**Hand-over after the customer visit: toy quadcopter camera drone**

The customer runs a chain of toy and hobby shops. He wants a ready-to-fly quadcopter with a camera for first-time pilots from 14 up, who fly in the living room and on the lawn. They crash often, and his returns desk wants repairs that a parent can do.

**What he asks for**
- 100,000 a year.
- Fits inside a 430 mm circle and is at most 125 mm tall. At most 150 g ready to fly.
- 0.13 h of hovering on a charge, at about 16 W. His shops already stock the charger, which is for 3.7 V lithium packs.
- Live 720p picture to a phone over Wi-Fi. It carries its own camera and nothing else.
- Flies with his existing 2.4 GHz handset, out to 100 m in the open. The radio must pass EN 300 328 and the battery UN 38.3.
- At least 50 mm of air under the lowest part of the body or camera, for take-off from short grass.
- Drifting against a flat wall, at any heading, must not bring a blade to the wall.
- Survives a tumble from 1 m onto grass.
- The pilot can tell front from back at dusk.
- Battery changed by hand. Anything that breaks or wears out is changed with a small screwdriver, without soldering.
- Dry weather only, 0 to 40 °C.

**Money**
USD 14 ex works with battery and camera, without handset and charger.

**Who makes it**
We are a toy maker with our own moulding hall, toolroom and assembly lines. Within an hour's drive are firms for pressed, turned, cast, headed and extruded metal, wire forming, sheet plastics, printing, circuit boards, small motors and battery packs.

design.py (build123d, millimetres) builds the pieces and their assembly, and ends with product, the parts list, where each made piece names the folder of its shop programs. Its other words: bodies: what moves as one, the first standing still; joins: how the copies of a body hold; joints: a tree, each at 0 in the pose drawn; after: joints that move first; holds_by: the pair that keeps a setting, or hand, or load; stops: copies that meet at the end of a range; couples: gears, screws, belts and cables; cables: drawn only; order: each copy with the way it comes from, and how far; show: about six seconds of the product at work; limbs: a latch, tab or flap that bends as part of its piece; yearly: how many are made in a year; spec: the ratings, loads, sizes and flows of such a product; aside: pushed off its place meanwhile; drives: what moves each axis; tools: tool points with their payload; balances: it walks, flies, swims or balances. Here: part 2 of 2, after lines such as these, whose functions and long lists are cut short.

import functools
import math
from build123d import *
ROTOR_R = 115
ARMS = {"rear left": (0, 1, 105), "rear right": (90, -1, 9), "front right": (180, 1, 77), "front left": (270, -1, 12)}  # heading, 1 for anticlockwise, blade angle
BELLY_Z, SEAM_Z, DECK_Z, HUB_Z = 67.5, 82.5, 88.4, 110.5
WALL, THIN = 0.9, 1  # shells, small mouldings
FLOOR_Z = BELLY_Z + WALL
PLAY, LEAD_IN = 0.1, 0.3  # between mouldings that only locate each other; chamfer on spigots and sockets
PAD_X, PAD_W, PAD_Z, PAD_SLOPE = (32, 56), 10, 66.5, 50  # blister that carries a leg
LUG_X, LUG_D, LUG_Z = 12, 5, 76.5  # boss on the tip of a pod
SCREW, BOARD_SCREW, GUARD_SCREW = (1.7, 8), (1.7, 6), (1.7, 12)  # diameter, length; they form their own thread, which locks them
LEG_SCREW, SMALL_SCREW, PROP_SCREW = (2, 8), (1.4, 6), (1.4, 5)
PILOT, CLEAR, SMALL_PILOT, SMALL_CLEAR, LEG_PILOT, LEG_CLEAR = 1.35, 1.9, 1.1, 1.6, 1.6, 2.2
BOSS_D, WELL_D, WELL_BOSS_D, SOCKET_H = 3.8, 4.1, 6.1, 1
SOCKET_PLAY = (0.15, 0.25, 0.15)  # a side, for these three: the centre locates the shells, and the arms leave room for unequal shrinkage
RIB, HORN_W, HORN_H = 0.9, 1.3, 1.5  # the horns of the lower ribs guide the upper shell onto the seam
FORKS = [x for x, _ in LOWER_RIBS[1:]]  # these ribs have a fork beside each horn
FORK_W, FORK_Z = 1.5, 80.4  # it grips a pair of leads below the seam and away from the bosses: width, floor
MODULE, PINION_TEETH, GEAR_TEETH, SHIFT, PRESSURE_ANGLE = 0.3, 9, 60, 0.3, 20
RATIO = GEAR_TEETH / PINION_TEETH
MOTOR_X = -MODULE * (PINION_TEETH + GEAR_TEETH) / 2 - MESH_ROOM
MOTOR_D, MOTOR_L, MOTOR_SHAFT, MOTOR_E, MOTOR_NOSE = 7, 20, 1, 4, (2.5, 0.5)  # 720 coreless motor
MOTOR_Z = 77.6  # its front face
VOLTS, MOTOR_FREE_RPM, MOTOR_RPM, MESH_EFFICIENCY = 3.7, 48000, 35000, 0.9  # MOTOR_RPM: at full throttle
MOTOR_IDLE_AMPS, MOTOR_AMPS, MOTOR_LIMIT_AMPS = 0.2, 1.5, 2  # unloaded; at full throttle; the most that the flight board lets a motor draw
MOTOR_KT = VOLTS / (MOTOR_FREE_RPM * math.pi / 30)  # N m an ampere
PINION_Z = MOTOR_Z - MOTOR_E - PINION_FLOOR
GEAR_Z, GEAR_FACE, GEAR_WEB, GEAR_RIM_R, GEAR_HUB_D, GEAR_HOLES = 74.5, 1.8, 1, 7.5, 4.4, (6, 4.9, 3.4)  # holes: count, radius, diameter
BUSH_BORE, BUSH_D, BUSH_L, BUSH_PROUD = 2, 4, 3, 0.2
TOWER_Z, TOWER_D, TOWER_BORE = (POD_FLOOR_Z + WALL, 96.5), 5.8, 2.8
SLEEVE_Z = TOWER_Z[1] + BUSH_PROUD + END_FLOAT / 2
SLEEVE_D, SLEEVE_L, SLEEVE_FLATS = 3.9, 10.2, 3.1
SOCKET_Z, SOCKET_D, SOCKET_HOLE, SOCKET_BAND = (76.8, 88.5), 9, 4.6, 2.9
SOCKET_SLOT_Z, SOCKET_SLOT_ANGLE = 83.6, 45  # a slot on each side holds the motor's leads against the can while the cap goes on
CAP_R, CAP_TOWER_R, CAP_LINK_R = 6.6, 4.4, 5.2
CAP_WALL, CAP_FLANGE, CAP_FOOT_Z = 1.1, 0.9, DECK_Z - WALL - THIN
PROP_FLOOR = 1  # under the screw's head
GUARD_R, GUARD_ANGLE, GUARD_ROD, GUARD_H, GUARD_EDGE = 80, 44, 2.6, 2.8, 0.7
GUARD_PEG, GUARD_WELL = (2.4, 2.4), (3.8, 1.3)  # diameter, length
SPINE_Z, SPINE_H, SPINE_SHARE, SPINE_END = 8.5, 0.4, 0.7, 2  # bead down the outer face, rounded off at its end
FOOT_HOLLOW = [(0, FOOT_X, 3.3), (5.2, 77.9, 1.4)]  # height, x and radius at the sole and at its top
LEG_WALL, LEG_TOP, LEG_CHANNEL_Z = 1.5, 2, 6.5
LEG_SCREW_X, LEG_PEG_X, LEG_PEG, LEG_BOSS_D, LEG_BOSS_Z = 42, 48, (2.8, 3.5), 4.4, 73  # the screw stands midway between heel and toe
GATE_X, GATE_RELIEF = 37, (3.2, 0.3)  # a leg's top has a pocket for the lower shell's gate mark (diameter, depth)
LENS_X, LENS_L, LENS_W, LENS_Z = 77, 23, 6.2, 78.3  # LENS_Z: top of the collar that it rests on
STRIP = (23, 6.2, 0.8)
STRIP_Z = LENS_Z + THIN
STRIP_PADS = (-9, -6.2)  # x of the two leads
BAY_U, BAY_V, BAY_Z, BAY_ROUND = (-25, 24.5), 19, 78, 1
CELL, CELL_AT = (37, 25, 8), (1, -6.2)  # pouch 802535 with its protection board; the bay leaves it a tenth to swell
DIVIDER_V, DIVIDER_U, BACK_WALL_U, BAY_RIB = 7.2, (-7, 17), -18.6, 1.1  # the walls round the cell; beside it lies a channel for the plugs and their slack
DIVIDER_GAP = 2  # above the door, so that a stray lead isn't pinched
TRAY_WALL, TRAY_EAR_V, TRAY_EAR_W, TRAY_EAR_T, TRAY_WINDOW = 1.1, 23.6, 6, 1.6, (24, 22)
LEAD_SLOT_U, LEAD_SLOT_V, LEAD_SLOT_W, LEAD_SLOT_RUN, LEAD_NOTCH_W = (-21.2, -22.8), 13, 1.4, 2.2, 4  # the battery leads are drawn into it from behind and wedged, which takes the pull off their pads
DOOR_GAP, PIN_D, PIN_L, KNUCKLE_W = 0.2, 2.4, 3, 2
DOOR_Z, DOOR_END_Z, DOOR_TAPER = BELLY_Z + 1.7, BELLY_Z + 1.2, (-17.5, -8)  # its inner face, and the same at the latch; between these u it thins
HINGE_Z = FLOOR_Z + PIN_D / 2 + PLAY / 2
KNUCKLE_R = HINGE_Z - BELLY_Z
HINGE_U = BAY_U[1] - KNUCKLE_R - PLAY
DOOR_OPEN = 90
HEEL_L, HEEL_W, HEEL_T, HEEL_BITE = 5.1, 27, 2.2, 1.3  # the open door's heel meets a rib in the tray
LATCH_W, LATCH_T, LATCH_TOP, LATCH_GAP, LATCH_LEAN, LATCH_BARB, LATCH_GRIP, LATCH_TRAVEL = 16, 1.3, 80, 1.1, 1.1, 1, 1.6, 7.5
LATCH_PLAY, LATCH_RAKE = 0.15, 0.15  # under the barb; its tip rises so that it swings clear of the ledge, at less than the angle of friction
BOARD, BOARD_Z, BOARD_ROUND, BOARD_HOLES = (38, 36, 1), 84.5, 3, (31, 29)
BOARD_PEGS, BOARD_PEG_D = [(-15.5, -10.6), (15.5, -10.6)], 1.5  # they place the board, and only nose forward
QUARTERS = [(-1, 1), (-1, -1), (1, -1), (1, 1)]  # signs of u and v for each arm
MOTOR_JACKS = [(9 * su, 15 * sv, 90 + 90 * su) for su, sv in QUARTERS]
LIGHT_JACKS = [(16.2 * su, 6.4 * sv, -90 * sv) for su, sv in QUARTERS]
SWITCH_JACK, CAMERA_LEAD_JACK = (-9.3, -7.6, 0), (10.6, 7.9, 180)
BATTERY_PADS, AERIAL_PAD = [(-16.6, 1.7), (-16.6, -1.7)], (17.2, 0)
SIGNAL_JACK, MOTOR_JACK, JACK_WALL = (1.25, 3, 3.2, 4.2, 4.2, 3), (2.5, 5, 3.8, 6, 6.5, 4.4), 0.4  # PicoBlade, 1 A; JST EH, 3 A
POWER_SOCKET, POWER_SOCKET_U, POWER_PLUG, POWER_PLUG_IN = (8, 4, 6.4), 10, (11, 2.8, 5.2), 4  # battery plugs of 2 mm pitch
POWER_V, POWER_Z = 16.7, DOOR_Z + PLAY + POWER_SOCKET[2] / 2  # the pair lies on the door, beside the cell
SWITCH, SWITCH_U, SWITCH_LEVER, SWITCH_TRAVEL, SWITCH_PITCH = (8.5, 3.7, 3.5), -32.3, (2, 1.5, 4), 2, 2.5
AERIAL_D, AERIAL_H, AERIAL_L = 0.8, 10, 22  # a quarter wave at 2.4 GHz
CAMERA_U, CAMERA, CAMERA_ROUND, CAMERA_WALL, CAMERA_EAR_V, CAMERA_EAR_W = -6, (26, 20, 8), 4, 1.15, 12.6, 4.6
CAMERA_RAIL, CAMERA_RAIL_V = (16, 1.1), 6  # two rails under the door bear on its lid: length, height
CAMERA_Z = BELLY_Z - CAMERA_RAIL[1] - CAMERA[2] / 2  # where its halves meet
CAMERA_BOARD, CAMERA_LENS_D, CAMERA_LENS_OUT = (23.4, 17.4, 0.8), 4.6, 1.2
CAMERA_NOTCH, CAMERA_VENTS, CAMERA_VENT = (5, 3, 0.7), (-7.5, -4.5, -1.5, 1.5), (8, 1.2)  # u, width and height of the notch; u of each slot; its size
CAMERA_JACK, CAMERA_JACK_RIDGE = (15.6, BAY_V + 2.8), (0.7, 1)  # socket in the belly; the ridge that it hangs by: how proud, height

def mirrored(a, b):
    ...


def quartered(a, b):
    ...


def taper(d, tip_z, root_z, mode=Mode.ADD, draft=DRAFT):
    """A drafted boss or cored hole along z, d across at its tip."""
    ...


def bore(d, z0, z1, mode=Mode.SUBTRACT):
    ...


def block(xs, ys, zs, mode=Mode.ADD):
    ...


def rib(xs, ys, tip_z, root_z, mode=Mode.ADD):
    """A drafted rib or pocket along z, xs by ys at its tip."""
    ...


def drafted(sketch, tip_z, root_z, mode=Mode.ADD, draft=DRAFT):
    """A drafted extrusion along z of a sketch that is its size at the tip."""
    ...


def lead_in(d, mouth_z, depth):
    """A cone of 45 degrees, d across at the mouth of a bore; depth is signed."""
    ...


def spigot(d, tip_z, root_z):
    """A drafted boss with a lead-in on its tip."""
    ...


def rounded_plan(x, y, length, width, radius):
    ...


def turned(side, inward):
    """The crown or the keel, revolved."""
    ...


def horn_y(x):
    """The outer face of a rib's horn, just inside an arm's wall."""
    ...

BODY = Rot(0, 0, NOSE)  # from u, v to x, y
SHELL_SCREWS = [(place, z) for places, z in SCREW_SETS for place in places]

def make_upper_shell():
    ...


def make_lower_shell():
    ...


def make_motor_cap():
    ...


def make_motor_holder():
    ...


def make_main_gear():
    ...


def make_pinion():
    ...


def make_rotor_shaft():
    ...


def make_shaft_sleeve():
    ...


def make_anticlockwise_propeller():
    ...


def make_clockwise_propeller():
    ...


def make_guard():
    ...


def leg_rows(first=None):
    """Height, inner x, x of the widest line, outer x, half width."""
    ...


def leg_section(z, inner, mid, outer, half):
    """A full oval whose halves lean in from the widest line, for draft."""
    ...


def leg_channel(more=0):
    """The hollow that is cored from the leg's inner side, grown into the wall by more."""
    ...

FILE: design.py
def foot_hollow():
    return Solid.make_loft([Wire.make_circle(radius, Plane((x, 0, z))) for z, x, radius in FOOT_HOLLOW], True)


def make_leg():
    with BuildPart() as leg:
        add(Solid.make_loft([leg_section(*row) for row in leg_rows()]))
        bead = lambda z: SPINE_SHARE * math.sin(math.pi / 2 * min((z - SPINE_Z) / SPINE_END + 0.3, 1))
        add(Solid.make_loft([leg_section(z, mid, mid + 0.5, outer + SPINE_H, half * bead(z)) for z, inner, mid, outer, half in leg_rows(SPINE_Z)]))
        add(leg_channel(), mode=Mode.SUBTRACT)
        add(foot_hollow(), mode=Mode.SUBTRACT)
        with Locations((LEG_PEG_X, 0)):
            taper(LEG_PEG[0] - PLAY, PAD_Z + LEG_PEG[1], PAD_Z)
        chamfer(leg.edges().sort_by(Axis.Z)[-1], 0.4)
        with Locations((LEG_SCREW_X, 0)):
            bore(LEG_CLEAR, PAD_Z - LEG_TOP - 0.5, PAD_Z)
        with Locations((GATE_X, 0)):
            bore(GATE_RELIEF[0], PAD_Z - GATE_RELIEF[1], PAD_Z)
    return leg.part


def lens_hollow():
    with BuildPart(mode=Mode.PRIVATE) as hollow:
        drafted(rounded_plan(LENS_X, 0, LENS_L - 2 * THIN - PLAY, LENS_W - 2 * THIN - PLAY, LENS_W), BELLY_Z + 2, STRIP_Z + 1)
        add(turned(-1, THIN), mode=Mode.INTERSECT)
    return hollow.part


def make_lens():
    with BuildPart() as lens:
        drafted(rounded_plan(LENS_X, 0, LENS_L - 2 * PLAY, LENS_W - 2 * PLAY, LENS_W), BELLY_Z + 2, LENS_Z)
        add(turned(-1, 0), mode=Mode.INTERSECT)  # flush with the arm
        with BuildSketch(Plane.XY.offset(LENS_Z)):
            with Locations((LENS_X, 0)):
                SlotOverall(LENS_L + 2 * THIN + PLAY, LENS_W + 2 * THIN + PLAY)
        extrude(amount=THIN + STRIP[2])
        with BuildSketch(Plane.XY.offset(STRIP_Z)):
            with Locations((LENS_X, 0)):
                SlotOverall(STRIP[0] + 2 * PLAY, STRIP[1] + 2 * PLAY)
        extrude(amount=STRIP[2], mode=Mode.SUBTRACT)
        add(lens_hollow(), mode=Mode.SUBTRACT)
    return lens.part


def make_light_strip():
    with BuildPart() as strip:
        with BuildSketch():
            SlotOverall(*STRIP[:2])
        extrude(amount=STRIP[2])
    return strip.part


def make_flight_board():
    with BuildPart() as board:
        with BuildSketch():
            RectangleRounded(*BOARD[:2], BOARD_ROUND)
            with GridLocations(*BOARD_HOLES, 2, 2):
                Circle(CLEAR / 2, mode=Mode.SUBTRACT)
            with Locations(*BOARD_PEGS):
                Circle(BOARD_PEG_D / 2 + 1.5 * PLAY, mode=Mode.SUBTRACT)
        extrude(amount=BOARD[2])
    return board.part


def tray_body(outward, foot):
    with BuildPart(mode=Mode.PRIVATE) as body:
        drafted(rounded_plan(sum(BAY_U) / 2, 0, BAY_U[1] - BAY_U[0] + 2 * outward, 2 * BAY_V + 2 * outward, BAY_ROUND / 2 + outward), BAY_Z + outward, foot)
    return body.part


def tray_cutouts(reach):
    """Seats for the door's pins, room for its heel and for the latch's barb, the battery leads' way in, and a notch that holds the camera's socket down."""
    with BuildPart(mode=Mode.PRIVATE) as cutouts:
        rib((BAY_U[1] - 1, BAY_U[1] + 3), (-HEEL_W / 2 - 0.3, HEEL_W / 2 + 0.3), HINGE_Z + HEEL_L + 0.3, FLOOR_Z - 1)
        with BuildSketch(Plane.XZ):
            with Locations((HINGE_U, HINGE_Z - PIN_D)):
                SlotCenterToCenter(2 * PIN_D, PIN_D + 2 * PLAY, rotation=90)
            with Locations((HINGE_U, FLOOR_Z)):
                Trapezoid(PIN_D + 2 * PLAY + 2, 2, 60)  # lead-in
        extrude(amount=reach, both=True)
        block((BAY_U[0] - 3, BAY_U[0] + 1), (-LATCH_W / 2 - 1, LATCH_W / 2 + 1), (FLOOR_Z - 1, FLOOR_Z + 3))
        rib((BAY_U[0] - 3, BAY_U[0] + 0.5), (LEAD_SLOT_V - LEAD_NOTCH_W / 2, LEAD_SLOT_V + LEAD_NOTCH_W / 2), BAY_Z, FLOOR_Z - 1)
        half = jack_size(3)[0] / 2 + THIN + 3 * PLAY
        rib((CAMERA_JACK[0] - half, CAMERA_JACK[0] + half), (BAY_V - 1, BAY_V + 3), BELLY_Z + jack_size(3)[2] + PLAY, FLOOR_Z - 1)
    return cutouts.part


def make_battery_tray():
    cup_z = BAY_Z - SOCKET_H
    with BuildPart() as tray:
        add(tray_body(TRAY_WALL, FLOOR_Z))
        with BuildSketch(Plane.XY.offset(cup_z)):
            SlotCenterToCenter(2 * TRAY_EAR_V, TRAY_EAR_W, rotation=90)
        extrude(amount=SOCKET_H + TRAY_EAR_T)
        with BuildSketch(Plane.YZ):  # under the ears the walls lean the other way
            foot, head = BAY_V + TRAY_WALL + 0.25, BAY_V + TRAY_WALL + 0.5
            Polygon((foot, FLOOR_Z), (head, cup_z), (-head, cup_z), (-foot, FLOOR_Z), align=None)
        extrude(amount=TRAY_EAR_W / 2, both=True)
        with GridLocations(*BOARD_HOLES, 2, 2):
            taper(BOSS_D, BOARD_Z, BAY_Z + TRAY_WALL)
        with Locations(*BOARD_PEGS):
            spigot(BOARD_PEG_D, BOARD_Z + BOARD[2] + 0.6, BAY_Z + TRAY_WALL)
        add(tray_body(0, FLOOR_Z - 1), mode=Mode.SUBTRACT)
        add(tray_cutouts(BAY_V + 3), mode=Mode.SUBTRACT)
        rib(DIVIDER_U, (DIVIDER_V - BAY_RIB / 2, DIVIDER_V + BAY_RIB / 2), DOOR_Z + DIVIDER_GAP, BAY_Z)  # parts the cell from its plug
        rib((BACK_WALL_U - BAY_RIB / 2, BACK_WALL_U + BAY_RIB / 2), (-BAY_V - THIN / 2, LATCH_W / 2), DOOR_END_Z, BAY_Z)  # keeps the cell off the latch, and stops the door
        front, heel = HINGE_U - HEEL_T / 2 - BAY_RIB, HINGE_Z + HEEL_L
        rib((front, front + BAY_RIB), (-BAY_V - THIN / 2, BAY_V + THIN / 2), heel - HEEL_BITE, BAY_Z)  # stops the cell and the open door
        for v in (-HEEL_W / 3, 0, HEEL_W / 3):
            rib((front + THIN / 2, BAY_U[1] + THIN / 2), (v - THIN / 2, v + THIN / 2), heel + 0.5, BAY_Z)
        with BuildSketch(Plane.XY.offset(BAY_Z)):
            with Locations((CELL_AT[0] - 1, CELL_AT[1] + 1)):
                RectangleRounded(*TRAY_WINDOW, 3)
            with Locations((BAY_U[0], LEAD_SLOT_V)):  # the slot for the battery leads, and its mouth
                SlotCenterToCenter(2 * (LEAD_SLOT_U[0] - BAY_U[0] + LEAD_SLOT_RUN), LEAD_SLOT_W)
                Polygon((-2, -LEAD_NOTCH_W / 2), (0, -LEAD_NOTCH_W / 2), (1.2, -LEAD_SLOT_W / 2), (1.2, LEAD_SLOT_W / 2), (0, LEAD_NOTCH_W / 2), (-2, LEAD_NOTCH_W / 2), align=None)
            with Locations((BAY_U[0], 0)):  # the latch's bow stands through here
                Rectangle(BACK_WALL_U - BAY_U[0] - BAY_RIB / 2 - 2 * PLAY, LATCH_W + 1, align=(Align.MIN, Align.CENTER))
        extrude(amount=TRAY_EAR_T, mode=Mode.SUBTRACT)
        with Locations(*mirrored(0, TRAY_EAR_V)):  # each ear is a cup, which the lower shell's boss locates
            bore(CLEAR, BAY_Z, BAY_Z + TRAY_EAR_T)
            bore(BOSS_D + 2 * SOCKET_PLAY[0], cup_z, BAY_Z)
            lead_in(BOSS_D + 2 * (SOCKET_PLAY[0] + LEAD_IN), cup_z, 1.5 * LEAD_IN)
        with GridLocations(*BOARD_HOLES, 2, 2):
            bore(PILOT, BAY_Z + TRAY_WALL, BOARD_Z)
    return tray.part


LATCH_U = BAY_U[0] + DOOR_GAP  # outer face of the latch at the belly
LATCH_ROOT = (LATCH_U + LATCH_LEAN + LATCH_T + LATCH_GAP / 2, LATCH_TOP - LATCH_T - LATCH_GAP / 2)  # centre of its bow


def make_battery_door():
    side, heel = BAY_V - DOOR_GAP, HINGE_Z + HEEL_T / 2
    bow_u, bow_z = LATCH_ROOT
    inner, outer = LATCH_GAP / 2, LATCH_GAP / 2 + LATCH_T
    with BuildPart() as door:
        with BuildSketch(Plane.XZ):  # the plate, rolled up round the hinge
            Polygon((HINGE_U - 1.2, DOOR_Z), (HINGE_U - 1.2, BELLY_Z), (BAY_U[1], BELLY_Z), (BAY_U[1], heel), (HINGE_U + 0.6, heel), align=None)
            with Locations((HINGE_U, HINGE_Z)):
                Circle(KNUCKLE_R, mode=Mode.INTERSECT)
            Polygon((LATCH_U, BELLY_Z), (HINGE_U, BELLY_Z), (HINGE_U, DOOR_Z), (DOOR_TAPER[1], DOOR_Z), (DOOR_TAPER[0], DOOR_END_Z), (LATCH_U, DOOR_END_Z), align=None)
        extrude(amount=side, both=True)
        with BuildSketch(Plane.XZ):
            Polygon((HINGE_U + THIN, heel - HEEL_T), (BAY_U[1], heel - HEEL_T), (HINGE_U + HEEL_L, heel - THIN), (HINGE_U + HEEL_L, heel), (HINGE_U + THIN, heel), align=None)
        extrude(amount=HEEL_W / 2, both=True)
        for hand in (1, -1):
            with Locations(Pos(HINGE_U, 0, HINGE_Z) * Rot(-90 * hand, 0, 0)):
                bore(2 * KNUCKLE_R - 0.5, side - KNUCKLE_W, side, Mode.ADD)
                bore(PIN_D, side, side + PIN_L, Mode.ADD)
            block((HINGE_U - KNUCKLE_R + 0.25, HINGE_U), (hand * (side - KNUCKLE_W), hand * side), (FLOOR_Z, HINGE_Z))
        block((LATCH_U, bow_u + inner + 0.2), (-LATCH_W / 2 - 1, LATCH_W / 2 + 1), (BELLY_Z, DOOR_END_Z), Mode.SUBTRACT)
        with BuildSketch(Plane.XZ):  # the latch: a bow with a barb and a finger tab
            with BuildLine():
                top = ThreePointArc((bow_u + outer, bow_z), (bow_u, bow_z + outer), (bow_u - outer, bow_z))
                under = ThreePointArc((bow_u + inner, bow_z), (bow_u, bow_z + inner), (bow_u - inner, bow_z))
                catch = FLOOR_Z + LATCH_PLAY
                Polyline(top @ 1, (LATCH_U + 0.4, catch + 2.8), (LATCH_U - LATCH_BARB, catch + 0.6), (LATCH_U - LATCH_BARB, catch + LATCH_RAKE), (LATCH_U, catch),
                         (LATCH_U + PLAY, BELLY_Z - LATCH_GRIP), (LATCH_U + LATCH_T + PLAY, BELLY_Z - LATCH_GRIP), (LATCH_U + LATCH_T + 2 * PLAY, catch), under @ 1)
                Polyline(top @ 0, (bow_u + outer + 0.2, BELLY_Z), (bow_u + inner + 0.2, BELLY_Z), under @ 0)
            make_face()
        extrude(amount=LATCH_W / 2, both=True)
        with Locations(*mirrored(CAMERA_U, CAMERA_EAR_V)):  # posts for the camera
            taper(BOSS_D - 0.4, CAMERA_Z + THIN, BELLY_Z)
            bore(SMALL_PILOT, CAMERA_Z, CAMERA_Z - THIN + SMALL_SCREW[1] + 0.5)
        with Locations(*mirrored(CAMERA_U, CAMERA_RAIL_V)):
            block((-CAMERA_RAIL[0] / 2, CAMERA_RAIL[0] / 2), (-THIN / 2, THIN / 2), (BELLY_Z - CAMERA_RAIL[1], BELLY_Z))
    return door.part


def camera_shell(inward):
    length, width, deep = CAMERA[0] - 2 * inward, CAMERA[1] - 2 * inward, CAMERA[2] / 2 - inward
    with BuildPart(mode=Mode.PRIVATE) as shell:
        drafted(rounded_plan(0, 0, length, width, CAMERA_ROUND - inward), deep, -bool(inward))
        fillet(shell.faces().sort_by(Axis.Z)[-1].edges(), 1.6 - inward)
    return shell.part


def camera_notches():
    """For the lens in front, and on each side for the lead, which the two halves grip; the spare notch is a vent."""
    with BuildPart(mode=Mode.PRIVATE) as notches:
        with Locations(Rot(0, 90, 0)):
            bore(CAMERA_LENS_D + PLAY, 0, CAMERA[0], Mode.ADD)
        with Locations((CAMERA_NOTCH[0], 0)):
            Box(CAMERA_NOTCH[1], 2 * CAMERA[1], CAMERA_NOTCH[2])
    return notches.part


def make_camera_case():
    """One half; the same moulding, turned over, is the other."""
    with BuildPart() as case:
        add(camera_shell(0))
        with BuildSketch():
            SlotCenterToCenter(2 * CAMERA_EAR_V, CAMERA_EAR_W, rotation=90)
            with Locations(*mirrored(0, CAMERA_EAR_V)):
                Circle(SMALL_CLEAR / 2, mode=Mode.SUBTRACT)
        extrude(amount=THIN)
        add(camera_shell(CAMERA_WALL), mode=Mode.SUBTRACT)
        with GridLocations(CAMERA[0] / 2 + 3, CAMERA[1] - 3 * THIN, 2, 2):  # pads that hold the module's board between them
            block((-0.7, 0.7), (-1, 1), (CAMERA_BOARD[2] / 2, CAMERA[2] / 2 - 0.8))
        add(camera_notches(), mode=Mode.SUBTRACT)
        with BuildSketch():
            with Locations(*[(u, 0) for u in CAMERA_VENTS]):
                SlotOverall(*CAMERA_VENT, rotation=90)
        extrude(amount=CAMERA[2], mode=Mode.SUBTRACT)
    return case.part


# ---- Bought parts
def make_camera_module():
    with BuildPart() as module:
        with BuildSketch():
            RectangleRounded(*CAMERA_BOARD[:2], CAMERA_ROUND - THIN)
        extrude(amount=CAMERA_BOARD[2] / 2, both=True)
        block((-9, 3), (-6, 6), (0, 2.2))  # radio under its shield
        block((-8, 0), (-4, 4), (-1.6, 0))  # processor
        block((6, 11), (-2.7, 2.7), (-2.7, 2.7))  # sensor and lens holder
        with Locations(Rot(0, 90, 0)):
            bore(CAMERA_LENS_D, 11, CAMERA[0] / 2 + CAMERA_LENS_OUT, Mode.ADD)
            bore(2.4, CAMERA[0] / 2 + CAMERA_LENS_OUT - 0.5, CAMERA[0])
    return module.part


def make_motor_can():
    with BuildPart() as can:
        bore(MOTOR_D, -MOTOR_L, 0, Mode.ADD)
        fillet(can.edges().group_by(Axis.Z)[-1], 0.4)
        bore(MOTOR_NOSE[0], 0, MOTOR_NOSE[1], Mode.ADD)
        bore(MOTOR_D - 1, -MOTOR_L, 0.4 - MOTOR_L)  # the brush cap lies inside the rim
        bore(MOTOR_SHAFT + 0.06, 2 - MOTOR_L, MOTOR_NOSE[1])
    return can.part


def make_motor_shaft():
    with BuildPart() as shaft:
        bore(MOTOR_SHAFT, 3 - MOTOR_L, MOTOR_E, Mode.ADD)
        chamfer(shaft.edges().group_by(Axis.Z)[-1], 0.1)
    return shaft.part


def make_bush():
    with BuildPart() as bush:
        bore(BUSH_D, 0, BUSH_L, Mode.ADD)
        bore(BUSH_BORE, 0, BUSH_L)
        chamfer(bush.edges().filter_by(GeomType.CIRCLE), 0.15)
    return bush.part


def make_cell():
    with BuildPart() as cell:
        Box(*CELL, align=(Align.CENTER, Align.CENTER, Align.MIN))
        fillet(cell.edges().filter_by(Axis.X), 2)
        fillet(cell.faces().filter_by(Plane.YZ).edges(), 0.6)
    return cell.part


def jack_size(pins, family=SIGNAL_JACK):
    pitch, ends, width, tall, *_ = family
    return ends + pitch * (pins - 1), width, tall


def plug_plan(pins, more, family):
    """The plug's outline, with the rib that keys it."""
    length, width, _ = jack_size(pins, family)
    with BuildSketch(mode=Mode.PRIVATE) as plan:
        Rectangle(length - 2 * JACK_WALL + more, width - 3 * JACK_WALL + more)
        Rectangle(0.8 + more, width / 2 - JACK_WALL + more / 2, align=(Align.CENTER, Align.MIN))
    return plan.sketch


def plugged(family=SIGNAL_JACK):
    """Where a plug stands in its socket."""
    return Pos(0, 0, family[3] - family[5])


def jack(pins, family=SIGNAL_JACK):
    with BuildPart() as socket:
        Box(*jack_size(pins, family), align=(Align.CENTER, Align.CENTER, Align.MIN))
        extrude(plugged(family) * plug_plan(pins, -0.02, family), amount=family[5], mode=Mode.SUBTRACT)
    return socket.part


def plug(pins, family=SIGNAL_JACK):
    length, width, _ = jack_size(pins, family)
    with BuildPart() as housing:
        extrude(plug_plan(pins, 0, family), amount=family[4])
        with Locations((0, 0, family[4])):
            Box(length, width - 3 * JACK_WALL, 0.6, align=(Align.CENTER, Align.CENTER, Align.MAX))
    return housing.part


def make_lead_socket():
    return jack(2)


def make_lead_plug():
    return plug(2)


def make_motor_socket():
    return jack(2, MOTOR_JACK)


def make_motor_plug():
    return plug(2, MOTOR_JACK)


def make_camera_lead_socket():
    return jack(3)


def make_camera_socket():
    length, width, _ = jack_size(3)
    with BuildPart() as socket:
        add(jack(3))
        Box(length, width + 2 * CAMERA_JACK_RIDGE[0], CAMERA_JACK_RIDGE[1], align=(Align.CENTER, Align.CENTER, Align.MIN))
    return socket.part


def make_camera_plug():
    return plug(3)


def make_battery_socket():
    with BuildPart() as socket:
        Box(*POWER_SOCKET)
        with Locations((POWER_SOCKET[0] / 2, 0)):
            Box(2 * POWER_PLUG_IN, POWER_PLUG[1] - 0.02, POWER_PLUG[2] - 0.02, mode=Mode.SUBTRACT)
    return socket.part


def make_battery_plug():
    with BuildPart() as housing:
        Box(*POWER_PLUG, align=(Align.MIN, Align.CENTER, Align.CENTER))
        block((POWER_PLUG[0] - 1, POWER_PLUG[0]), (-1.8, 1.8), (-3, 3))
    return housing.part


def make_switch_body():
    with BuildPart() as body:
        Box(*SWITCH, align=(Align.CENTER, Align.CENTER, Align.MIN))
        with Locations((0, 0, SWITCH[2])):
            Box(SWITCH_LEVER[0] + SWITCH_TRAVEL + 0.04, SWITCH_LEVER[1] + 0.2, 2, mode=Mode.SUBTRACT)
        with GridLocations(SWITCH_PITCH, 0, 3, 1):
            Box(0.6, 0.4, 3.2, align=(Align.CENTER, Align.CENTER, Align.MAX))
    return body.part


def make_switch_lever():
    with BuildPart() as lever:
        with Locations((-SWITCH_TRAVEL / 2, 0, SWITCH[2] - 0.95)):
            Box(*SWITCH_LEVER[:2], SWITCH_LEVER[2] + 0.95, align=(Align.CENTER, Align.CENTER, Align.MIN))
    return lever.part


def make_aerial():
    with BuildPart() as wire:
        with BuildLine() as way:
            FilletPolyline((0, 0, 0), (0, 0, AERIAL_H), (AERIAL_L, 0, AERIAL_H), radius=3)
        with BuildSketch():
            Circle(AERIAL_D / 2)
        sweep(path=way.line)
    return wire.part


def tapping_screw(d, length):
    """Pan head with a cross recess."""
    head, high = 1.9 * d, 0.83 * d
    with BuildPart() as screw:
        with BuildSketch(Plane.XZ) as section:
            Polygon((0, -length), (0.09 * d, -length), (d / 2, 0.8 * d - length), (d / 2, 0), (head / 2, 0), (head / 2, high), (0, high), align=None)
            fillet(section.vertices().group_by(Axis.Y)[-1].sort_by(Axis.X)[-1], 0.5 * high)
        revolve()
        with BuildSketch(Plane.XY.offset(high)):
            Rectangle(d, d / 4)
            Rectangle(d / 4, d)
        extrude(amount=-0.6 * high, mode=Mode.SUBTRACT)
    return screw.part


def make_screw():
    return tapping_screw(*SCREW)


def make_board_screw():
    return tapping_screw(*BOARD_SCREW)


def make_guard_screw():
    return tapping_screw(*GUARD_SCREW)


def make_leg_screw():
    return tapping_screw(*LEG_SCREW)


def make_propeller_screw():
    return tapping_screw(*PROP_SCREW)


def make_small_screw():
    return tapping_screw(*SMALL_SCREW)


# ---- Places
OVER = Rot(180, 0, 0)
HEADINGS = [heading for heading, *_ in ARMS.values()]
ARM_AT = [Rot(0, 0, heading) for heading in HEADINGS]
POD_AT = [arm * Pos(ROTOR_R, 0) for arm in ARM_AT]
SPIN_AT = [pod * Rot(0, 0, angle - heading) for pod, (heading, _, angle) in zip(POD_AT, ARMS.values())]
MOTOR_AT = [pod * Pos(MOTOR_X, 0, MOTOR_Z) * OVER for pod in POD_AT]
BOARD_TOP = BOARD_Z + BOARD[2]
on_board = lambda u, v, turn: BODY * Pos(u, v, BOARD_TOP) * Rot(0, 0, turn)
MOTOR_JACK_AT = [on_board(*place) for place in MOTOR_JACKS]
JACK_AT = [on_board(*place) for place in (*LIGHT_JACKS, SWITCH_JACK)]
CAMERA_LEAD_AT = on_board(*CAMERA_LEAD_JACK)
CAMERA_AT = BODY * Pos(CAMERA_U, 0, CAMERA_Z)
CAMERA_JACK_AT = BODY * Pos(*CAMERA_JACK, BELLY_Z + jack_size(3)[2]) * OVER
SWITCH_AT = BODY * Location(Plane((SWITCH_U + SWITCH[2], 0, SEAM_Z), x_dir=(0, 1, 0), z_dir=(-1, 0, 0)))
POWER_AT = BODY * Pos(POWER_SOCKET_U, POWER_V, POWER_Z) * Rot(0, 0, 180)

if __name__ == "__main__":
    upper, lower, cap, holder, guard, leg = make_upper_shell(), make_lower_shell(), make_motor_cap(), make_motor_holder(), make_guard(), make_leg()
    gear, pinion, shaft, sleeve, bush = make_main_gear(), make_pinion(), make_rotor_shaft(), make_shaft_sleeve(), make_bush()
    anticlockwise, clockwise, can, motor_shaft = make_anticlockwise_propeller(), make_clockwise_propeller(), make_motor_can(), make_motor_shaft()
    lens, strip, case, lead_socket, lead_plug = make_lens(), make_light_strip(), make_camera_case(), make_lead_socket(), make_lead_plug()
    motor_socket, motor_plug, camera_plug = make_motor_socket(), make_motor_plug(), make_camera_plug()
    screw, board_screw, guard_screw, small_screw = make_screw(), make_board_screw(), make_guard_screw(), make_small_screw()
    leg_screw, propeller_screw = make_leg_screw(), make_propeller_screw()
    assembly = Compound(children=[
        Location() * lower,  # Lower shell-1
        Location() * upper,  # Upper shell-1
        *[pod * cap for pod in POD_AT],  # Motor cap
        *[pod * holder for pod in POD_AT],  # Motor holder
        *[pod * Pos(0, 0, z) * bush for z in (TOWER_Z[0] - BUSH_PROUD, TOWER_Z[1] + BUSH_PROUD - BUSH_L) for pod in POD_AT],  # Bush
        *[place * can for place in MOTOR_AT[1::2]],  # Motor can
        *[place * motor_shaft for place in MOTOR_AT[1::2]],  # Motor shaft
        *[place * can for place in MOTOR_AT[0::2]],  # Reverse motor can
        *[place * motor_shaft for place in MOTOR_AT[0::2]],  # Reverse motor shaft
        *[pod * Pos(MOTOR_X, 0, PINION_Z) * pinion for pod in POD_AT],  # Pinion
        *[pod * Pos(0, 0, GEAR_Z) * Rot(0, 0, 180 / GEAR_TEETH) * gear for pod in POD_AT],  # Main gear
        *[pod * Pos(0, 0, GEAR_Z) * shaft for pod in POD_AT],  # Rotor shaft
        *[spin * Pos(0, 0, SLEEVE_Z) * sleeve for spin in SPIN_AT],  # Shaft sleeve
        *[spin * Pos(0, 0, HUB_Z) * anticlockwise for spin in SPIN_AT[0::2]],  # Anticlockwise propeller
        *[spin * Pos(0, 0, HUB_Z) * clockwise for spin in SPIN_AT[1::2]],  # Clockwise propeller
        *[pod * Pos(0, 0, DECK_Z) * guard for pod in POD_AT],  # Guard
        *[arm * leg for arm in ARM_AT],  # Leg
        *[arm * lens for arm in ARM_AT[:2]],  # Green lens
        *[arm * lens for arm in ARM_AT[2:]],  # Red lens
        *[arm * Pos(LENS_X, 0, STRIP_Z + STRIP[2]) * OVER * strip for arm in ARM_AT],  # Light strip
        BODY * make_battery_tray(),  # Battery tray-1
        BODY * make_battery_door(),  # Battery door-1
        BODY * Pos(*CELL_AT, DOOR_Z + PLAY) * make_cell(),  # Cell-1

        POWER_AT * make_battery_socket(),  # Battery socket-1
        POWER_AT * Pos(POWER_SOCKET[0] / 2 - POWER_PLUG_IN, 0) * make_battery_plug(),  # Battery plug-1
        BODY * Pos(0, 0, BOARD_Z) * make_flight_board(),  # Flight board-1
        *[place * lead_socket for place in JACK_AT],  # Lead socket
        *[place * plugged() * lead_plug for place in JACK_AT],  # Lead plug
        *[place * motor_socket for place in MOTOR_JACK_AT],  # Motor socket
        *[place * plugged(MOTOR_JACK) * motor_plug for place in MOTOR_JACK_AT],  # Motor plug
        CAMERA_LEAD_AT * make_camera_lead_socket(),  # Camera lead socket-1
        BODY * Pos(*AERIAL_PAD, BOARD_TOP) * Rot(0, 0, 180) * make_aerial(),  # Aerial-1
        SWITCH_AT * make_switch_body(),  # Switch body-1
        SWITCH_AT * make_switch_lever(),  # Switch lever-1
        *[CAMERA_AT * turn * case for turn in (Location(), OVER)],  # Camera case
        CAMERA_AT * make_camera_module(),  # Camera module-1
        CAMERA_JACK_AT * make_camera_socket(),  # Camera socket-1
        *[place * plugged() * camera_plug for place in (CAMERA_JACK_AT, CAMERA_LEAD_AT)],  # Camera plug
        *[place * Pos(0, 0, z - WALL) * OVER * screw for place, z in SHELL_SCREWS],  # Shell screw
        *[arm * Pos(LEG_SCREW_X, 0, PAD_Z - LEG_TOP) * OVER * leg_screw for arm in ARM_AT],  # Leg screw
        *[BODY * Pos(u, v, BAY_Z + TRAY_EAR_T) * screw for u, v in mirrored(0, TRAY_EAR_V)],  # Tray screw
        *[BODY * Pos(u / 2, v / 2, BOARD_TOP) * board_screw for u, v in quartered(*BOARD_HOLES)],  # Board screw
        *[pod * Pos(LUG_X, 0, DECK_Z + GUARD_H - GUARD_WELL[1]) * guard_screw for pod in POD_AT],  # Guard screw
        *[spin * Pos(0, 0, SLEEVE_Z + SLEEVE_L + PROP_FLOOR) * propeller_screw for spin in SPIN_AT],  # Propeller screw
        *[CAMERA_AT * Pos(u, v, -THIN) * OVER * small_screw for u, v in mirrored(0, CAMERA_EAR_V)],  # Camera screw
    ])


# ---- Wiring
# VM    3.7 V, 4.5 A in a hover, 6.5 A at full throttle and 8.4 A at most: cell (15 A) and its protection board -> battery plug and socket (9 A) -> J1, J2 -> fuse F2 (10 A).
#       Motors, 1.5 A each at full throttle: resettable fuses F11 to F14, plugs J11 to J14 (3 A), low-side MOSFETs Q1 to Q4 (5 A), diodes D1 to D4 (2 A), shunts R11 to R14.
#       The processor reads each shunt in every pulse and shortens the pulses to hold that motor to 2 A, where a blocked one would draw 4.8 A.
#       A motor that stays at this limit for half a second is blocked: all four stop until the throttle has been closed.
#       Pin 1 is plus on all four: the red lead of a clockwise motor, the white lead of an anticlockwise one.
# VS    3.7 V, 0.4 A, from VM through the resettable fuse F1 and the slide switch on plug J3: off holds every gate low and so cuts the drives.
#       Light strips, 26 mA each: plugs J15 to J18 (1 A; pin 1, yellow, goes to the strip's plus), low-side MOSFET Q5.
#       Camera, 250 mA, with its shutter line: plug J5 (1 A), through the socket in the belly.
# +3V0  40 mA from the regulator U4 on VS: processor U1, gyroscope and accelerometer U2, radio U3 with the aerial on J8.
LEAD_D, POWER_D, LEAD_STEP = 0.8, 1.5, 0.9  # 26 AWG in FEP on the motors and 28 AWG elsewhere; 22 AWG in silicone; from one lead of a pair to the other
LEAD_BEND, POWER_BEND = 3 * LEAD_D, 3 * POWER_D
MOTOR_LEAD_L = 115  # cut to their way, with 5 for the crimp and for plugging in
UP, DOWN = (0, 0, 1), (0, 0, -1)


def spot(place, point, way=None, body="frame"):
    """A point of a cable in the product's frame, and its direction there."""
    at = lambda p: (place * Pos(*p)).position
    rounded = lambda v: [round(c, 2) for c in v]
    return [body, rounded(at(point))] + ([rounded((at(way) - at((0, 0, 0))).normalized())] if way else [])


def cable(d, finish, *spots):
    return {"d": d, "finish": finish, "through": list(spots)}


def pin_at(jack_at, n, pins=2, family=SIGNAL_JACK):
    """Where the lead of pin n + 1 leaves its plug."""
    return jack_at * plugged(family) * Pos(family[0] * (n - (pins - 1) / 2), 0, family[4])


def arm_cables(k):
    """The motor's pair lies in the forks along one wall of the arm, and the light's pair in the first fork of the other."""
    arm, side, out, cables = ARM_AT[k], QUARTERS[k][0] * QUARTERS[k][1], (1, 0, 0), []

    def way_out(pin, hand, n, forks):
        start, lane = (arm.inverse() * pin).position, hand * LEAD_STEP * n
        in_fork = lambda x: (x, hand * (horn_y(x) - HORN_W - FORK_W * (0.75 - n / 2)), FORK_Z + LEAD_D)
        return [spot(pin, (0, 0, 0), UP), spot(arm, (start.X + LEAD_BEND + 0.3, start.Y, start.Z + LEAD_BEND + 0.3), out), spot(arm, (26, hand * 4.6 + lane, start.Z + 1), (1, 0, -0.4)),
                spot(arm, (42, hand * 6.4 + lane, 85), (1, hand * 0.15, -0.45)), *(spot(arm, in_fork(x), out) for x in forks)]

    slot, top = POD_AT[k] * Pos(MOTOR_X, 0) * Rot(0, 0, 180 - side * SOCKET_SLOT_ANGLE), MOTOR_Z + MOTOR_L
    beside, bow = MOTOR_D / 2 + LEAD_D / 2 + PLAY, CAP_R - CAP_WALL - LEAD_D * 0.85  # radii in the socket's slot and under the cap
    for n, colour in enumerate(("white", "black") if k % 2 == 0 else ("red", "blue")):
        y, low = side * FORK_W * (0.25 - n / 2), SOCKET_SLOT_Z + LEAD_D
        cables.append(cable(LEAD_D, colour + " plastic", *way_out(pin_at(MOTOR_JACK_AT[k], n, 2, MOTOR_JACK), side, n, FORKS),
                            spot(slot, (beside + LEAD_BEND, y, low), (-1, 0, 0)), spot(slot, (beside, y, low + LEAD_BEND), UP), spot(slot, (beside, y, SOCKET_Z[1]), UP),
                            spot(slot, (bow, y, top - 1.6), UP), spot(slot, (bow - LEAD_BEND, y, top - 1.6 + LEAD_BEND), (-1, 0, 0)), spot(slot, (0.4, y, top - 0.4), (-0.5, 0, -0.87))))
    for n, colour in enumerate(("yellow", "black")):
        pad = (LENS_X + STRIP_PADS[n], 0, STRIP_Z + STRIP[2])
        cables.append(cable(LEAD_D, colour + " pvc", *way_out(pin_at(JACK_AT[k], n), -side, n, FORKS[:1]),
                            spot(arm, (pad[0] - 1.5, -side * 2.6, pad[2] + LEAD_BEND + 0.6), (0.5, side * 0.87, 0)), spot(arm, pad, DOWN)))
    return cables


def body_cables():
    cables, fore, back = [], (1, 0, 0), (-1, 0, 0)
    socket_end, plug_end = POWER_SOCKET_U + POWER_SOCKET[0] / 2, POWER_SOCKET_U - POWER_SOCKET[0] / 2 + POWER_PLUG_IN - POWER_PLUG[0]
    lane_v = DIVIDER_V + BAY_RIB / 2 + POWER_D / 2 + 2 * PLAY
    for hand, colour, pad, u in zip((1, -1), ("red silicone", "black silicone"), BATTERY_PADS, LEAD_SLOT_U):
        z, lane_z = POWER_Z + hand, BAY_Z - POWER_D * (1.1 - 0.55 * hand)
        cables.append(cable(POWER_D, colour, spot(BODY, (-15.5, CELL_AT[1] + CELL[1] / 2 - 0.3, z - 1), (0, 1, 0)), spot(BODY, (-15.5, POWER_V - POWER_BEND - 1, z - 1), (0, 1, 0)),
                            spot(BODY, (-10, POWER_V, z - 1), fore), spot(BODY, (plug_end, POWER_V, z), fore)))
        # The socket's leads lie folded along the channel: unfolded, they bring the pair 45 mm out of the bay, where it is plugged by hand.
        cables.append(cable(POWER_D, colour, spot(BODY, (socket_end, POWER_V, z), fore),
                            spot(BODY, (socket_end + POWER_BEND, (POWER_V + lane_v) / 2, (z + lane_z) / 2), (0, lane_v - POWER_V, lane_z - z)),
                            spot(BODY, (socket_end, lane_v, lane_z), back), spot(BODY, (0, lane_v, lane_z), back), spot(BODY, (u + 6, LEAD_SLOT_V, lane_z - 1.4), back),
                            spot(BODY, (u, LEAD_SLOT_V, BAY_Z + 3), UP), spot(BODY, (u, LEAD_SLOT_V, 87), UP),
                            spot(BODY, ((u + pad[0]) / 2 - 0.6, (LEAD_SLOT_V + pad[1]) / 2, 94 - hand), (pad[0] - u, pad[1] - LEAD_SLOT_V, 0)),
                            spot(BODY, (*pad, 87), DOWN), spot(BODY, (*pad, BOARD_TOP), DOWN)))
    for n in range(2):  # the switch's middle terminal, and the outer one that the lever reaches at the end of its travel: it is off as drawn
        v, pin = SWITCH_PITCH * n, pin_at(JACK_AT[4], n)
        cables.append(cable(LEAD_D, "orange pvc", spot(SWITCH_AT, (v, 0, -3.2), DOWN), spot(BODY, (-22.6, v - 1, 85.8), (0, -0.3, 1)),
                            spot(BODY, (-17.5, -4.6 + n, 94.5 + n * LEAD_STEP), (1, -0.3, 0.2)), spot(pin, (0, 0, 0.5), DOWN), spot(pin, (0, 0, 0), DOWN)))
    for n, colour in enumerate(("red pvc", "black pvc", "yellow pvc")):
        x = SIGNAL_JACK[0] * (1 - n)
        cables.append(cable(LEAD_D, colour, spot(pin_at(CAMERA_LEAD_AT, n, 3), (0, 0, 0), UP), spot(BODY, (14.6 + x, 11.6 - x / 2, 94.4), (0.6, 0.8, 0)),
                            spot(BODY, (CAMERA_JACK[0] + x + 0.4, 18.4, 90.5), (0, 0.7, -0.7)), spot(BODY, (CAMERA_JACK[0] + x, CAMERA_JACK[1], 82), DOWN), spot(CAMERA_JACK_AT, (x, 0, 0), UP)))
        u = CAMERA_NOTCH[0] + LEAD_STEP * (n - 1)  # the loop outside lets the door open with the camera plugged in
        cables.append(cable(LEAD_D, colour, spot(pin_at(CAMERA_JACK_AT, 2 - n, 3), (0, 0, 0), UP), spot(BODY, (7.5, CAMERA_JACK[1] + 9 + x * 0.7, 58 - x / 2), back),
                            spot(CAMERA_AT, (u, 15, 0), (0, -1, 0), "door"), spot(CAMERA_AT, (u, CAMERA_BOARD[1] / 2, 0), (0, -1, 0), "door")))
    return cables


def copies(name, count, first=1):
    return [f"{name}-{n}" for n in range(first, first + count)]


def along(place, *way):
    return spot(place, (0, 0, 0), way)[2]


def along_by(place, *move):
    return spot(place, move)[1]


def drive_steps(n):
    return [{"group": f"motor {n}", "steps": [{"put": MOTORS[n - 1]}, {"put": [f"Pinion-{n}"], "from": DOWN, "travel": 6}]},
            {"group": f"spindle {n}", "steps": [{"put": [f"Rotor shaft-{n}"]}, {"put": [f"Main gear-{n}"], "from": UP, "travel": 30}]},
            {"group": f"drive {n}", "steps": [{"put": [f"Motor holder-{n}"]}, {"put": [f"Bush-{n}"], "from": DOWN, "travel": 8}, {"put": [f"Bush-{n + 4}"], "from": UP, "travel": 6},
                                              {"put": [f"@motor {n}"], "from": UP, "travel": 25}, {"put": [f"@spindle {n}"], "from": DOWN, "travel": 30},
                                              {"put": [f"Shaft sleeve-{n}"], "from": UP, "travel": 8}]}]


NUMBERED = list(enumerate(ARMS, 1))
PROPELLERS = ["Anticlockwise propeller-1", "Clockwise propeller-1", "Anticlockwise propeller-2", "Clockwise propeller-2"]
MOTORS = [[f"{kind} can-{n}", f"{kind} shaft-{n}"] for n in (1, 2) for kind in ("Reverse motor", "Motor")]  # an anticlockwise rotor has an anticlockwise motor, as seen on its shaft
SOCKETS = copies("Motor socket", 4) + copies("Lead socket", 5) + ["Camera lead socket-1"]
PLUGS = copies("Motor plug", 4) + copies("Lead plug", 5) + ["Camera plug-2"]
LENSES = copies("Green lens", 2) + copies("Red lens", 2)
WHITE = "#ececf0 plastic"
MOTOR_NAME, REVERSE_MOTOR_NAME = (f"coreless motor 7 x 20, shaft 1 x {MOTOR_E}, 3.7 V, {MOTOR_FREE_RPM} rpm, {hand}, leads {MOTOR_LEAD_L} mm 26 AWG"
                                  for hand in ("clockwise (red +, blue -)", "anticlockwise (white +, black -)"))
SWITCH_NAME = "slide switch SPDT, 0.5 A, 8.5 x 3.7, 2 mm travel, lever 4"
rotor_torque = lambda amps: round(MOTOR_KT * (amps - MOTOR_IDLE_AMPS) * RATIO * MESH_EFFICIENCY, 4)
LATCH_BOX = [[LATCH_U - 1, -LATCH_W / 2 - 0.1, BELLY_Z - LATCH_GRIP - 0.1], [LATCH_ROOT[0], LATCH_W / 2 + 0.1, LATCH_ROOT[1]]]
DOOR_AWAY = dict.fromkeys(("Battery door-1", "latch"), [0, 0, -30])
spun = lambda *turns: {f"{name} rotor": ARMS[name][1] * 360 * t for name, t in zip(ARMS, turns)}
moulded = lambda folder, material, finish=WHITE: {"folder": folder, "material": material, "finish": finish}
housing = lambda name, grams, finish="ivory plastic": {"bought": name, "material": "PA6", "finish": finish, "grams": grams}

product = {
    "name": "Toy quadcopter camera drone",
    "yearly": 100000,
    "pieces": {
        "Lower shell": moulded("lower_shell", "ABS"),
        "Upper shell": moulded("upper_shell", "ABS"),
        "Motor cap": moulded("motor_cap", "ABS"),
        "Motor holder": moulded("motor_holder", "ABS", "dark grey plastic"),
        "Pinion": moulded("pinion", "PA6", "ivory plastic"),
        "Main gear": moulded("main_gear", "acetal (POM)"),
        "Rotor shaft": {"folder": "rotor_shaft", "material": "bolt steel 23MnB4", "finish": "nickel"},
        "Shaft sleeve": moulded("shaft_sleeve", "acetal (POM)", "black plastic"),
        "Anticlockwise propeller": moulded("anticlockwise_propeller", "PP"),
        "Clockwise propeller": moulded("clockwise_propeller", "PP"),
        "Guard": moulded("guard", "PP"),
        "Leg": moulded("leg", "PP"),
        "Green lens": moulded("lens", "PS", "#35b878 plastic"),
        "Red lens": moulded("lens", "PS", "#e0483c plastic"),
        "Battery tray": moulded("battery_tray", "ABS"),
        "Battery door": moulded("battery_door", "ABS"),
        "Camera case": moulded("camera_case", "ABS"),
        "Flight board": {"folder": "flight_board", "material": "FR4", "finish": "red plastic"},
        "Light strip": {"folder": "light_strip", "material": "FR4", "finish": "white plastic"},
        "Bush": {"bought": "sintered bronze bush 2 x 4 x 3", "material": "sintered bronze SINT-A50, oil-soaked", "finish": "bronze", "grams": 0.18},
        "Motor can": {"bought": MOTOR_NAME, "material": "steel, nickel plated", "finish": "nickel", "grams": 3.31},
        "Motor shaft": {"bought": MOTOR_NAME, "material": "stainless steel", "finish": "steel", "grams": 0.18},
        "Reverse motor can": {"bought": REVERSE_MOTOR_NAME, "material": "steel, nickel plated", "finish": "nickel", "grams": 3.31},
        "Reverse motor shaft": {"bought": REVERSE_MOTOR_NAME, "material": "stainless steel", "finish": "steel", "grams": 0.18},
        "Cell": {"bought": "lithium polymer pouch cell 802535, 3.7 V, 600 mAh, 25 C, with protection board and thermistor", "material": "foil pouch, lithium polymer", "finish": "silver foil", "grams": 14.7},
        "Battery socket": housing("battery socket, 2 poles at 2 mm, 9 A, keyed, on leads", 0.25, "red plastic"),
        "Battery plug": housing("battery plug, 2 poles at 2 mm, 9 A, keyed, on leads", 0.15, "red plastic"),
        "Motor socket": housing("2.5 mm board socket JST B2B-EH-A, 2 poles, 3 A, keyed", 0.18),
        "Motor plug": housing("2.5 mm crimp plug JST EHR-2, 2 poles, 3 A, keyed", 0.12),
        "Lead socket": housing("1.25 mm board socket, 2 poles, 1 A, keyed", 0.06),
        "Lead plug": housing("1.25 mm crimp plug, 2 poles, 1 A, keyed", 0.04),
        "Camera lead socket": housing("1.25 mm board socket, 3 poles, 1 A, keyed", 0.08),
        "Camera socket": housing("1.25 mm wire socket, 3 poles, keyed", 0.08),
        "Camera plug": housing("1.25 mm crimp plug, 3 poles, keyed", 0.05),
        "Aerial": {"bought": "insulated aerial wire, 31 mm, 2.4 GHz", "material": "copper wire in pvc", "finish": "black pvc", "grams": 0.05},
        "Switch body": {"bought": SWITCH_NAME, "material": "zinc steel", "finish": "zinc steel", "grams": 0.3},
        "Switch lever": {"bought": SWITCH_NAME, "material": "pom", "finish": "black plastic", "grams": 0.03},
        "Camera module": {"bought": "Wi-Fi camera module 720p, 3.7 V 0.9 W, with lens", "material": "FR4", "finish": "black plastic", "grams": 2.5},
        **{name: {"bought": "TAPPING %gx%g" % size} for name, size in (
            ("Shell screw", SCREW), ("Leg screw", LEG_SCREW), ("Tray screw", SCREW), ("Board screw", BOARD_SCREW), ("Guard screw", GUARD_SCREW),
            ("Propeller screw", PROP_SCREW), ("Camera screw", SMALL_SCREW))},
    },
    "bodies": {
        "frame": ["Lower shell-1"],
        **{f"{name} rotor": [f"Rotor shaft-{n}", f"Main gear-{n}", f"Shaft sleeve-{n}", PROPELLERS[n - 1], f"Propeller screw-{n}"] for n, name in NUMBERED},
        **{f"{name} armature": [MOTORS[n - 1][1], f"Pinion-{n}"] for n, name in NUMBERED},
        "door": ["Battery door-1", *copies("Camera case", 2), "Camera module-1", *copies("Camera screw", 2)],
        "switch lever": ["Switch lever-1"],
    },
    "joins": [
        *[[a, b, "press"] for (n, _), (can_name, shaft_name) in zip(NUMBERED, MOTORS) for a, b in (
            (f"Bush-{n}", f"Motor holder-{n}"), (f"Bush-{n + 4}", f"Motor holder-{n}"), (can_name, f"Motor holder-{n}"), (f"Pinion-{n}", shaft_name),
            (f"Main gear-{n}", f"Rotor shaft-{n}"), (f"Shaft sleeve-{n}", f"Rotor shaft-{n}"))],
        *[[name, "Flight board-1", "solder"] for name in SOCKETS + ["Aerial-1"]],
        *[[a, b, "press"] for a, b in zip(PLUGS, SOCKETS)],
        ["Battery plug-1", "Battery socket-1", "press"], ["Camera plug-1", "Camera socket-1", "press"],
    ],
    "joints": [
        *[{"name": f"{name} rotor", "type": "hinge", "on": "frame", "moves": f"{name} rotor", "at": spot(POD_AT[n - 1], (0, 0, DECK_Z))[1], "axis": UP} for n, name in NUMBERED],
        *[{"name": f"{name} motor", "type": "hinge", "on": "frame", "moves": f"{name} armature", "at": spot(POD_AT[n - 1], (MOTOR_X, 0, MOTOR_Z))[1], "axis": UP} for n, name in NUMBERED],
        {"name": "door", "type": "hinge", "on": "frame", "moves": "door", "at": list((BODY * Pos(HINGE_U, 0, HINGE_Z)).position), "axis": along(BODY, 0, -1, 0),
         "range": [0, DOOR_OPEN], "after": {"latch": LATCH_TRAVEL}, "holds_by": ["Battery door-1", "Lower shell-1"]},
        {"name": "power switch", "type": "slide", "on": "frame", "moves": "switch lever", "at": spot(SWITCH_AT, (0, 0, SWITCH[2]))[1], "axis": along(SWITCH_AT, 1, 0, 0), "range": [0, SWITCH_TRAVEL]},
    ],
    "limbs": [{"name": "latch", "of": "Battery door-1", "box": LATCH_BOX, "at": spot(BODY, (LATCH_ROOT[0], 0, LATCH_ROOT[1]))[1], "axis": along(BODY, 0, -1, 0), "range": [0, LATCH_TRAVEL]}],
    "stops": [{"joint": "door", "at": 0, "between": ["Battery door-1", "Battery tray-1"]}, {"joint": "door", "at": DOOR_OPEN, "between": ["Battery door-1", "Battery tray-1"]},
              *[{"joint": "power switch", "at": end, "between": ["Switch lever-1", "Switch body-1"]} for end in (0, SWITCH_TRAVEL)]],
    "couples": [{"follows": f"{name} motor", "drive": f"{name} rotor", "ratio": -RATIO, "between": [f"Pinion-{n}", f"Main gear-{n}"]} for n, name in NUMBERED],
    # The peak is the torque at the flight board's current limit.
    "drives": [{"joint": f"{name} rotor", "by": MOTORS[n - 1], "rated": rotor_torque(MOTOR_AMPS), "peak": rotor_torque(MOTOR_LIMIT_AMPS),
                "speed": round(6 * MOTOR_RPM / RATIO), "brake": False} for n, name in NUMBERED],
    "tools": [{"on": "Lower shell-1", "at": [0, 0, BELLY_Z], "payload_kg": 0.01}],  # it carries only its camera and has no rated payload; 10 g more is an estimate
    "balances": True,
    "cables": [*(c for k in range(4) for c in arm_cables(k)), *body_cables()],
    "order": [
        *(step for n, _ in NUMBERED for step in drive_steps(n)),
        {"group": "board", "steps": [{"put": ["Flight board-1"]}, {"put": SOCKETS + ["Aerial-1"], "from": UP, "travel": 8}]},
        # The battery socket hangs on the board by its leads: it goes round the tray's rear wall and up into the channel, and draws them into their slot.
        {"group": "core", "steps": [{"put": ["Battery tray-1"]}, {"put": ["@board"], "from": UP, "travel": 15}, {"put": copies("Board screw", 4), "from": UP, "travel": 15},
                                    {"put": ["Battery socket-1"], "from": DOWN, "travel": 15}]},
        {"group": "camera", "steps": [{"put": ["Camera case-2"]}, {"put": ["Camera module-1"], "from": UP, "travel": 8}, {"put": ["Camera case-1"], "from": UP, "travel": 8}]},
        {"put": ["Lower shell-1"]},
        {"put": LENSES + ["Camera socket-1"], "from": UP, "travel": 25},
        {"put": copies("Light strip", 4), "from": UP, "travel": 15},
        {"put": ["Battery door-1"], "from": UP, "travel": 30},
        {"put": ["@core"], "from": UP, "travel": 30},
        {"put": copies("Tray screw", 2), "from": UP, "travel": 20},
        {"put": ["Switch body-1", "Switch lever-1"], "from": UP, "travel": 15},
        *[{"put": [f"@drive {n}"], "from": UP, "travel": 25} for n, _ in NUMBERED],
        {"put": PLUGS, "from": UP, "travel": 8},  # and the arms' leads are pressed down into their forks
        {"put": copies("Motor cap", 4), "from": UP, "travel": 25},
        {"put": ["Upper shell-1"], "from": UP, "travel": 35},
        {"put": copies("Shell screw", 12), "from": DOWN, "travel": 35},
        {"put": copies("Guard", 4), "from": UP, "travel": 25},
        {"put": copies("Guard screw", 4), "from": UP, "travel": 30},
        {"put": copies("Leg", 4), "from": DOWN, "travel": 8},
        {"put": copies("Leg screw", 4), "from": DOWN, "travel": 20},
        {"put": PROPELLERS, "from": UP, "travel": 15},
        {"put": copies("Propeller screw", 4), "from": UP, "travel": 12},  # the sleeve's flats carry the torque, and the screw only the lift
        {"put": ["Cell-1"], "from": DOWN, "travel": 14, "aside": DOOR_AWAY},
        {"put": ["Battery plug-1"], "path": [along_by(BODY, -POWER_PLUG_IN - 1, 0, 0), [0, 0, -14]], "aside": DOOR_AWAY},
        {"put": ["@camera"], "from": DOWN, "travel": 10},
        {"put": copies("Camera screw", 2), "from": DOWN, "travel": 12},
        {"put": ["Camera plug-1"], "from": DOWN, "travel": 8},
    ],
    "show": [{"move": {"power switch": SWITCH_TRAVEL}, "seconds": 0.5}, {"light": True, "seconds": 0.5},
             {"move": spun(1, 1, 1, 1), "seconds": 1.2}, {"move": spun(5, 5, 5, 5), "seconds": 1.6, "steady": True},
             {"move": spun(9, 7, 9, 7), "seconds": 1.2, "steady": True}, {"move": spun(13, 11, 11, 9), "seconds": 1.2, "steady": True}],
    "spec": {"grams": 120, "size": [2 * (ROTOR_R + GUARD_R), 2 * (ROTOR_R + GUARD_R), None], "volts": VOLTS, "watts": 16, "run_hours": 0.13},
}
